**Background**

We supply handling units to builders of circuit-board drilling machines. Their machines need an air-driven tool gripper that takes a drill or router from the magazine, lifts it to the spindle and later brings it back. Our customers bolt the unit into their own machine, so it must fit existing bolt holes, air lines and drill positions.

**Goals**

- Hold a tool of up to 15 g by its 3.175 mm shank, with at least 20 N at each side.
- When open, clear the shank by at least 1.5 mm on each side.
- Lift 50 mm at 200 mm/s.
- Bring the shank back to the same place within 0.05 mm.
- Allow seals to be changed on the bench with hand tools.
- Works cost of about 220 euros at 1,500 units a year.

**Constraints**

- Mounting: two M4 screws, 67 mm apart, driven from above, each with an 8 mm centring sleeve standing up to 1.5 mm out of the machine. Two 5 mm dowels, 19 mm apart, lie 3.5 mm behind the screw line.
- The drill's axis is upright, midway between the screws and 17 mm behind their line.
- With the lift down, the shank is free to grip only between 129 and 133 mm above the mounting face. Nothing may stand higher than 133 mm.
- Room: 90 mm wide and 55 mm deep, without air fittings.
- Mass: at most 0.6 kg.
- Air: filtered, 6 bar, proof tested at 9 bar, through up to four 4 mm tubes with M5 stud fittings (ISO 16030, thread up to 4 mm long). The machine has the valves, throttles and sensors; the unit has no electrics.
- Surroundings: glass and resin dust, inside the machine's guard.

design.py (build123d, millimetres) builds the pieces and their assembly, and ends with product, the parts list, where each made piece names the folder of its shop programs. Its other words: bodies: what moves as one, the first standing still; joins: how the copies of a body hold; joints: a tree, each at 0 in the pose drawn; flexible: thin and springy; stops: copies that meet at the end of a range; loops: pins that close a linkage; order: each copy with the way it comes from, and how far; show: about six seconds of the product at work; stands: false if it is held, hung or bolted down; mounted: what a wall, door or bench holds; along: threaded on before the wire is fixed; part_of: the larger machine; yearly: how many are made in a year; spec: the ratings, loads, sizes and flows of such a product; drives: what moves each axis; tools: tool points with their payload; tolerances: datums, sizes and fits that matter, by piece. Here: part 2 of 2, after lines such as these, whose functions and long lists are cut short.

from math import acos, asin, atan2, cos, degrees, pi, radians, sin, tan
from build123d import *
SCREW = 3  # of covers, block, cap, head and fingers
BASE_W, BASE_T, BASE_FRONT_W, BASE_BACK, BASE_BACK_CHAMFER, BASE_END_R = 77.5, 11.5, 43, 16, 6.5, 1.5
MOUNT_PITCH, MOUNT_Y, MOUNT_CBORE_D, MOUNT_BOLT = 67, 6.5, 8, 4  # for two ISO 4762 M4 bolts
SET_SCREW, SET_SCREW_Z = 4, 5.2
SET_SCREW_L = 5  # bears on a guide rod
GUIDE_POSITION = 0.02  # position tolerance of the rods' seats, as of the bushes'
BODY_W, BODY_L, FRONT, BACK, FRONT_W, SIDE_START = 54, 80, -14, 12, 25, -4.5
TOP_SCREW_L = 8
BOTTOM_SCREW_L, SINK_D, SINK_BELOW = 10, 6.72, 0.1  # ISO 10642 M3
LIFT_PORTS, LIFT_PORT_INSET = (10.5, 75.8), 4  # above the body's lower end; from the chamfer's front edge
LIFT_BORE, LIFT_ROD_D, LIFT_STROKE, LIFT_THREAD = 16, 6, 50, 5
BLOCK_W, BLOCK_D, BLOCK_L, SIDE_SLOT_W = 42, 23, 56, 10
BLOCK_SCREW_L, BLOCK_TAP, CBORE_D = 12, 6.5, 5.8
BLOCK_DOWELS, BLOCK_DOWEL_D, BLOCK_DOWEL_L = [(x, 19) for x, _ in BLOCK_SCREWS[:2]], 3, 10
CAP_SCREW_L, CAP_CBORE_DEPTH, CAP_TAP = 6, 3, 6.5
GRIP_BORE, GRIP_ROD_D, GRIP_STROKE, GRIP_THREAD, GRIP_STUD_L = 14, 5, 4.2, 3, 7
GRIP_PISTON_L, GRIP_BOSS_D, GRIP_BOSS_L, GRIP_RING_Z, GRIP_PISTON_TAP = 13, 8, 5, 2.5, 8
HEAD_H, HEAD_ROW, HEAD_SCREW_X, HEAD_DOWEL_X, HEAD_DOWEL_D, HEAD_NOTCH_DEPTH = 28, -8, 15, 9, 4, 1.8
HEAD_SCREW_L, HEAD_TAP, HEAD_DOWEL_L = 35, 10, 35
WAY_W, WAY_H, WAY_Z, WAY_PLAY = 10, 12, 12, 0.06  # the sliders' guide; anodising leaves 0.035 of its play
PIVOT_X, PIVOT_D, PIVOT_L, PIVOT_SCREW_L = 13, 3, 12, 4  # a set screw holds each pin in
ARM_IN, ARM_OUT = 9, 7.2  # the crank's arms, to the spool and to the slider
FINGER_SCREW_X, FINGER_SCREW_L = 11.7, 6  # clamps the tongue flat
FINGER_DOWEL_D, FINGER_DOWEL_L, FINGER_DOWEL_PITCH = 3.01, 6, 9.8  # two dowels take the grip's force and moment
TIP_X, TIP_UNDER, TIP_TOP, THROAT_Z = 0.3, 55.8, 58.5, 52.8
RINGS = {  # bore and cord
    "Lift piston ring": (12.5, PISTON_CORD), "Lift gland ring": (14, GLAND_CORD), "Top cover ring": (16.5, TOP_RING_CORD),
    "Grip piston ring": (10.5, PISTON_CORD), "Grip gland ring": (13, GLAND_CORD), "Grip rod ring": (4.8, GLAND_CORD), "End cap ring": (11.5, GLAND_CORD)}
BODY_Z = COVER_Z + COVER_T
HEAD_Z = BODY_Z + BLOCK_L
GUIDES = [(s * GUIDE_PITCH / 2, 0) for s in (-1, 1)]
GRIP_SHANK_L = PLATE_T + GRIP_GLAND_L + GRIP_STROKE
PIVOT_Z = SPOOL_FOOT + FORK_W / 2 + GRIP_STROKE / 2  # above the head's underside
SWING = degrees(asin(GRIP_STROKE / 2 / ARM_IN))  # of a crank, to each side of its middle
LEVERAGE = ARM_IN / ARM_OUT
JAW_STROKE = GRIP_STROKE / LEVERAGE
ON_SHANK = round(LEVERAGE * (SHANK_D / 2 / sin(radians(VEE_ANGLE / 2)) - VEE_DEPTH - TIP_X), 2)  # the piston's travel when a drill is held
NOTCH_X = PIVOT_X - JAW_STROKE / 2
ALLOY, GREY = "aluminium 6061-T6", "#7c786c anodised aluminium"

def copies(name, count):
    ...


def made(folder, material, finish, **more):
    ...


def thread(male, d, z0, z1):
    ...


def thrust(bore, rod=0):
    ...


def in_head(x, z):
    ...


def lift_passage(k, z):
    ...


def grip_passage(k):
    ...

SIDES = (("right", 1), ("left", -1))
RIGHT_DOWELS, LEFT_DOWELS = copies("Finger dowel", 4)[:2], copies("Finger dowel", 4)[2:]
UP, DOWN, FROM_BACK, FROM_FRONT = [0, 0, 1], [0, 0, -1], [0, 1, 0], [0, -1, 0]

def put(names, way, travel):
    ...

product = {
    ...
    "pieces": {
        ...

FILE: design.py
        "Lift body": made("lift_body", ALLOY, GREY),
        "Lift gland": made("lift_gland", ALLOY, "aluminium"),
        "Bottom cover": made("bottom_cover", ALLOY, GREY),
        "Top cover": made("top_cover", ALLOY, GREY),
        "Rod cap": made("rod_cap", ALLOY, GREY),
        "Grip block": made("grip_block", ALLOY, GREY),
        "End cap": made("end_cap", ALLOY, GREY),
        "Grip piston": made("grip_piston", ALLOY, "aluminium", threads=[thread(False, GRIP_THREAD, GRIP_PISTON_L, GRIP_PISTON_L - GRIP_PISTON_TAP)]),
        "Grip rod": made("grip_rod", "case-hardening steel 16MnCr5", "steel", threads=[thread(True, GRIP_THREAD, -GRIP_SHANK_L, -GRIP_SHANK_L - GRIP_STUD_L)]),
        "Grip gland": made("grip_gland", "acetal (POM)", "white plastic"),
        "Retaining plate": made("retaining_plate", "stainless steel 304", "stainless steel"),
        "Head": made("head", ALLOY, "#68655e anodised aluminium"),
        "Bell crank": made("bell_crank", "tool steel O1", "steel"),
        "Right slider": made("right_slider", "case-hardening steel 16MnCr5", "steel"),
        "Left slider": made("left_slider", "case-hardening steel 16MnCr5", "steel"),
        "Finger": made("finger", "stainless steel 420", "#4c4c48 steel"),
        "Guide bush": {"bought": "sintered bronze plain bush 8 x 10 x 8, bore H7 as fitted", "material": "sintered bronze", "finish": "bronze", "grams": 1.5},
        "Rod seal": {"bought": "polyurethane pneumatic rod seal with wiper lip, 6 x 9 x 2.5", "material": "TPU", "finish": "blue plastic", "grams": 0.1},
        "Wear band": {"bought": "split PTFE piston guide ring 16 x 13 x 2.4", "material": "PTFE", "finish": "brown plastic", "grams": 0.3, "flexible": True},
        **{name: {"bought": f"ORING {bore}x{cord}", "material": "rubber NBR"} for name, (bore, cord) in RINGS.items()},
        "Lock nut": {"bought": f"ISO4035 M{LIFT_THREAD}", "finish": "stainless steel"},
        "Set screw": {"bought": f"ISO4026 M{SET_SCREW}x{SET_SCREW_L}", "finish": "blackened steel"},
        "Top screw": {"bought": f"ISO4762 M{SCREW}x{TOP_SCREW_L}", "finish": "stainless steel"},
        "Bottom screw": {"bought": f"ISO10642 M{SCREW}x{BOTTOM_SCREW_L}", "finish": "stainless steel"},
        "Block screw": {"bought": f"ISO4762 M{SCREW}x{BLOCK_SCREW_L}", "finish": "blackened steel"},
        "End cap screw": {"bought": f"ISO4762 M{SCREW}x{CAP_SCREW_L}", "finish": "stainless steel"},
        "Head screw": {"bought": f"ISO4762 M{SCREW}x{HEAD_SCREW_L}", "finish": "blackened steel"},
        "Finger screw": {"bought": f"ISO4762 M{SCREW}x{FINGER_SCREW_L}", "finish": "blackened steel"},
        "Block dowel": {"bought": f"ISO2338 {BLOCK_DOWEL_D}x{BLOCK_DOWEL_L}"},
        "Finger dowel": {"bought": f"hardened oversize dowel pin {FINGER_DOWEL_D} x {FINGER_DOWEL_L}, ground to +0.005 / 0", "material": "bearing steel 100Cr6", "finish": "steel", "grams": 0.3},
        "Head dowel": {"bought": f"ISO2338 {HEAD_DOWEL_D}x{HEAD_DOWEL_L}"},
        "Pivot pin": {"bought": f"hardened dowel pin ISO 8734, {PIVOT_D} x {PIVOT_L}", "material": "bearing steel 100Cr6", "finish": "steel", "grams": 0.7},
        "Pivot screw": {"bought": f"ISO4026 M{SET_SCREW}x{PIVOT_SCREW_L}", "finish": "blackened steel"},
    },
    "bodies": {
        "base": ["Base-1"],
        "carriage": [
            "Lift body-1", "Lift gland-1", "Lift gland ring-1", "Rod seal-1", "Bottom cover-1", "Top cover ring-1", "Top cover-1",
            "Grip block-1", "End cap-1", "End cap ring-1", "Grip gland-1", "Grip gland ring-1", "Grip rod ring-1", "Retaining plate-1", "Head-1",
            *[c for name in ("Guide bush", "Bottom screw", "Top screw", "Block screw") for c in copies(name, 4)],
            *[c for name in ("Rod cap", "Block dowel", "End cap screw", "Head dowel", "Head screw", "Pivot pin", "Pivot screw") for c in copies(name, 2)]],
        "plunger": ["Grip rod-1", "Grip piston-1", "Grip piston ring-1"],
        "right crank": ["Bell crank-1"],
        "left crank": ["Bell crank-2"],
        "right jaw": ["Right slider-1", "Finger-1", "Finger screw-1", *RIGHT_DOWELS],
        "left jaw": ["Left slider-1", "Finger-2", "Finger screw-2", *LEFT_DOWELS],
    },
    "joins": [
        ["Lift piston-1", "Lift rod-1", "glue"], ["Grip piston-1", "Grip rod-1", "glue"],
        *[[c, "Base-1", "press"] for c in copies("Guide rod", 2)],
        *[[c, rod, "press"] for c, rod in zip(copies("Bumper", 2), copies("Guide rod", 2))],
        ["Stop pad-1", "Lift rod-1", "press"],
        *[[c, "Lift body-1", "press"] for c in copies("Guide bush", 4) + copies("Block dowel", 2)],
        *[[c, "Grip block-1", "press"] for c in copies("Head dowel", 2)],
        *[[c, "Top cover-1", "press"] for c in copies("Rod cap", 2)],
        *[[c, "Right slider-1", "press"] for c in RIGHT_DOWELS], *[[c, "Left slider-1", "press"] for c in LEFT_DOWELS],
    ],
    "joints": [
        {"name": "lift", "type": "slide", "on": "base", "moves": "carriage", "at": [0, 0, BODY_Z], "axis": UP, "range": [0, LIFT_STROKE]},
        {"name": "grip", "type": "slide", "on": "carriage", "moves": "plunger", "at": in_head(0, 0), "axis": UP, "range": [0, GRIP_STROKE]},
        *[{"name": f"{side} crank", "type": "hinge", "on": "carriage", "moves": f"{side} crank", "at": in_head(s * PIVOT_X, PIVOT_Z), "axis": [0, s, 0],
           "range": [0, 2 * SWING]} for side, s in SIDES],
        *[{"name": f"{side} jaw", "type": "slide", "on": "carriage", "moves": f"{side} jaw", "at": in_head(s * NOTCH_X, WAY_Z + WAY_H / 2), "axis": [s, 0, 0],
           "range": [0, JAW_STROKE]} for side, s in SIDES],
    ],
    "loops": [
        *[{"between": ["plunger", f"{side} crank"], "type": "slot", "along": [1, 0, 0], "axis": [0, 1, 0],
           "at": in_head(s * (PIVOT_X - ARM_IN * cos(radians(SWING))), PIVOT_Z - GRIP_STROKE / 2)} for side, s in SIDES],
        *[{"between": [f"{side} jaw", f"{side} crank"], "type": "slot", "along": UP, "axis": [0, 1, 0],
           "at": in_head(s * NOTCH_X, PIVOT_Z + ARM_OUT * cos(radians(SWING)))} for side, s in SIDES],
    ],
    "stops": [
        {"joint": "lift", "at": 0, "between": ["Bottom cover-1", "Bumper-1"]},
        {"joint": "lift", "at": LIFT_STROKE, "between": ["Lift gland-1", "Stop pad-1"]},
        {"joint": "grip", "at": 0, "between": ["Grip rod-1", "Retaining plate-1"]},
        {"joint": "grip", "at": GRIP_STROKE, "between": ["Grip piston-1", "Grip gland-1"]},
    ],
    # Supply: filtered air at 6 bar, through four 4 mm tubes from the machine's two 5/2 valves.
    # Lift: the upper port on the chamfer raises (121 N), the lower one lowers (104 N). Exhaust throttles in both tubes set 200 mm/s.
    # Grip: the upper port in the block's back closes (81 N), the lower one opens (92 N).
    # The cranks make that 50 N a finger; seals, pivots and the greased guide leave 21 to 28 N on the shank.
    # The unit has no electrics: the machine's own light barriers see the ends of the lift and the drill.
    # It works inside the machine's guard: the carriage lands on its bumpers with the full 104 N.
    # Ahead of the lift's valve, the machine needs a 3/2 valve that vents the lift when the guard opens. The grip keeps its air.
    "drives": [
        {"joint": "lift", "by": ["Lift piston-1", "Lift body-1"], "rated": thrust(LIFT_BORE, LIFT_ROD_D), "peak": thrust(LIFT_BORE), "speed": 200},
        {"joint": "grip", "by": ["Grip block-1", "Grip piston-1"], "rated": thrust(GRIP_BORE, GRIP_ROD_D), "peak": thrust(GRIP_BORE), "speed": 60},
    ],
    "tools": [{"on": "Finger-1", "at": in_head(0, (TIP_UNDER + TIP_TOP) / 2), "payload_kg": 0.015}],
    # Both bores, all seals, the sliders and the cranks are greased as they go in, with lithium-soap pneumatic grease.
    "order": [
        {"group": "lift ram", "steps": [
            {"put": ["Lift rod-1"]}, put("Lift piston-1", UP, 12), put("Lift piston ring-1", UP, 8), put("Wear band-1", UP, 12),
            put("Stop pad-1", DOWN, 80)]},
        {"group": "lift gland", "steps": [{"put": ["Lift gland-1"]}, put("Lift gland ring-1", UP, 6), put("Rod seal-1", DOWN, 5)]},
        {"group": "top cover", "steps": [{"put": ["Top cover-1"]}, put(copies("Rod cap", 2), DOWN, 40)]},
        {"group": "right jaw", "steps": [
            {"put": ["Right slider-1"]}, put(RIGHT_DOWELS, FROM_BACK, 10), put("Finger-1", FROM_BACK, 10), put("Finger screw-1", FROM_BACK, 12)]},
        {"group": "left jaw", "steps": [
            {"put": ["Left slider-1"]}, put(LEFT_DOWELS, FROM_BACK, 10), put("Finger-2", FROM_BACK, 10), put("Finger screw-2", FROM_BACK, 12)]},
        {"group": "grip gland", "steps": [{"put": ["Grip gland-1"]}, put("Grip gland ring-1", DOWN, 5), put("Grip rod ring-1", UP, 4)]},
        {"group": "grip drive", "steps": [
            {"put": ["Grip rod-1"]}, put("Retaining plate-1", DOWN, 20), put("@grip gland", DOWN, 20), put("Grip piston-1", DOWN, 10),
            put("Grip piston ring-1", DOWN, 6)]},
        # With the jaws shut, each crank is held by its long arm in the head's window until its pin is in; the spool then slides onto both.
        {"group": "head", "steps": [
            {"put": ["Head-1"]}, put("@right jaw", [1, 0, 0], 25), put("@left jaw", [-1, 0, 0], 25),
            put("Bell crank-1", DOWN, 18), put("Pivot pin-2", FROM_BACK, 20), put("Bell crank-2", DOWN, 18), put("Pivot pin-1", FROM_BACK, 20),
            put(copies("Pivot screw", 2), FROM_BACK, 8), put("@grip drive", FROM_FRONT, 20)]},
        {"group": "end cap", "steps": [{"put": ["End cap-1"]}, put("End cap ring-1", UP, 6)]},
        {"group": "gripper", "steps": [
            {"put": ["Grip block-1"]}, put("@end cap", DOWN, 8), put(copies("End cap screw", 2), DOWN, 12), put(copies("Head dowel", 2), UP, 10),
            put("@head", UP, 32), put(copies("Head screw", 2), UP, 40)]},
        # The bushes are pressed in on an 8 m5 mandrel, which sizes their bores in line.
        {"group": "carriage", "steps": [
            {"put": ["Lift body-1"]}, put(["Guide bush-1", "Guide bush-2"], UP, 32), put(["Guide bush-3", "Guide bush-4"], DOWN, 12),
            put("@lift ram", DOWN, 78), put("@lift gland", DOWN, 30), put("Bottom cover-1", DOWN, 22), put(copies("Bottom screw", 4), DOWN, 14),
            put("Lock nut-1", DOWN, 10), put("Top cover ring-1", UP, 4), put("@top cover", UP, 6), put(copies("Top screw", 4), UP, 12),
            put(copies("Block dowel", 2), FROM_BACK, 8), put("@gripper", FROM_BACK, 10), put(copies("Block screw", 4), FROM_BACK, 32)]},
        {"put": ["Base-1"]},
        # The guide rods are picked by size to suit the carriage's gauged bushes, for 0.03 mm of play.
        put(copies("Guide rod", 2), DOWN, 132),
        put(copies("Set screw", 2), FROM_FRONT, 12),
        put(copies("Bumper", 2), UP, 122),
        # The lift rod is screwed in by its slot until it is flush with the underside, which sets the raised height, and its nut is locked.
        put("@carriage", UP, 132),
    ],
    "show": [
        {"move": {"grip": GRIP_STROKE}, "seconds": 0.5}, {"move": {"lift": LIFT_STROKE}, "seconds": 1}, {"move": {"grip": ON_SHANK}, "seconds": 0.5},
        {"move": {"lift": 0}, "seconds": 1}, {"move": {"lift": LIFT_STROKE}, "seconds": 1}, {"move": {"grip": GRIP_STROKE}, "seconds": 0.5},
        {"move": {"lift": 0}, "seconds": 1}, {"move": {"grip": 0}, "seconds": 0.5},
    ],
    "tolerances": {"Base": {"features": [{"at": [x, y, BASE_T / 2], "size": "H7", "position": GUIDE_POSITION} for x, y in GUIDES]}},
    "spec": {
        "size": [BASE_W, BACK + BLOCK_D - FRONT, HEAD_Z + TIP_TOP],
        "grams": 506,
        "mates": [["Base-1", f"holes {MOUNT_PITCH}"], ["Lift body-1", "M5"], ["Grip block-1", "M5"]],
        "work": [{"drive": "grip", "by": "fluid", "out": "right jaw", "travel": JAW_STROKE, "newtons": 20, "rated": thrust(GRIP_BORE, GRIP_ROD_D)}],
        "loads": [
            {"in": "Lift body-1", "bar": 9}, {"in": "Grip block-1", "bar": 9},  # proof pressure
            *[{"on": f"Finger-{k + 1}", "newtons": LEVERAGE * thrust(GRIP_BORE, GRIP_ROD_D) / 2, "way": [s, 0, 0], "at": in_head(s * TIP_X, (TIP_UNDER + TIP_TOP) / 2)}
              for k, (_, s) in enumerate(SIDES)]],
        "flows": [lift_passage(0, BODY_Z + LIFT_PORTS[0]), lift_passage(1, BODY_Z + LIFT_PORTS[1]), grip_passage(0), grip_passage(1)],
    },
}
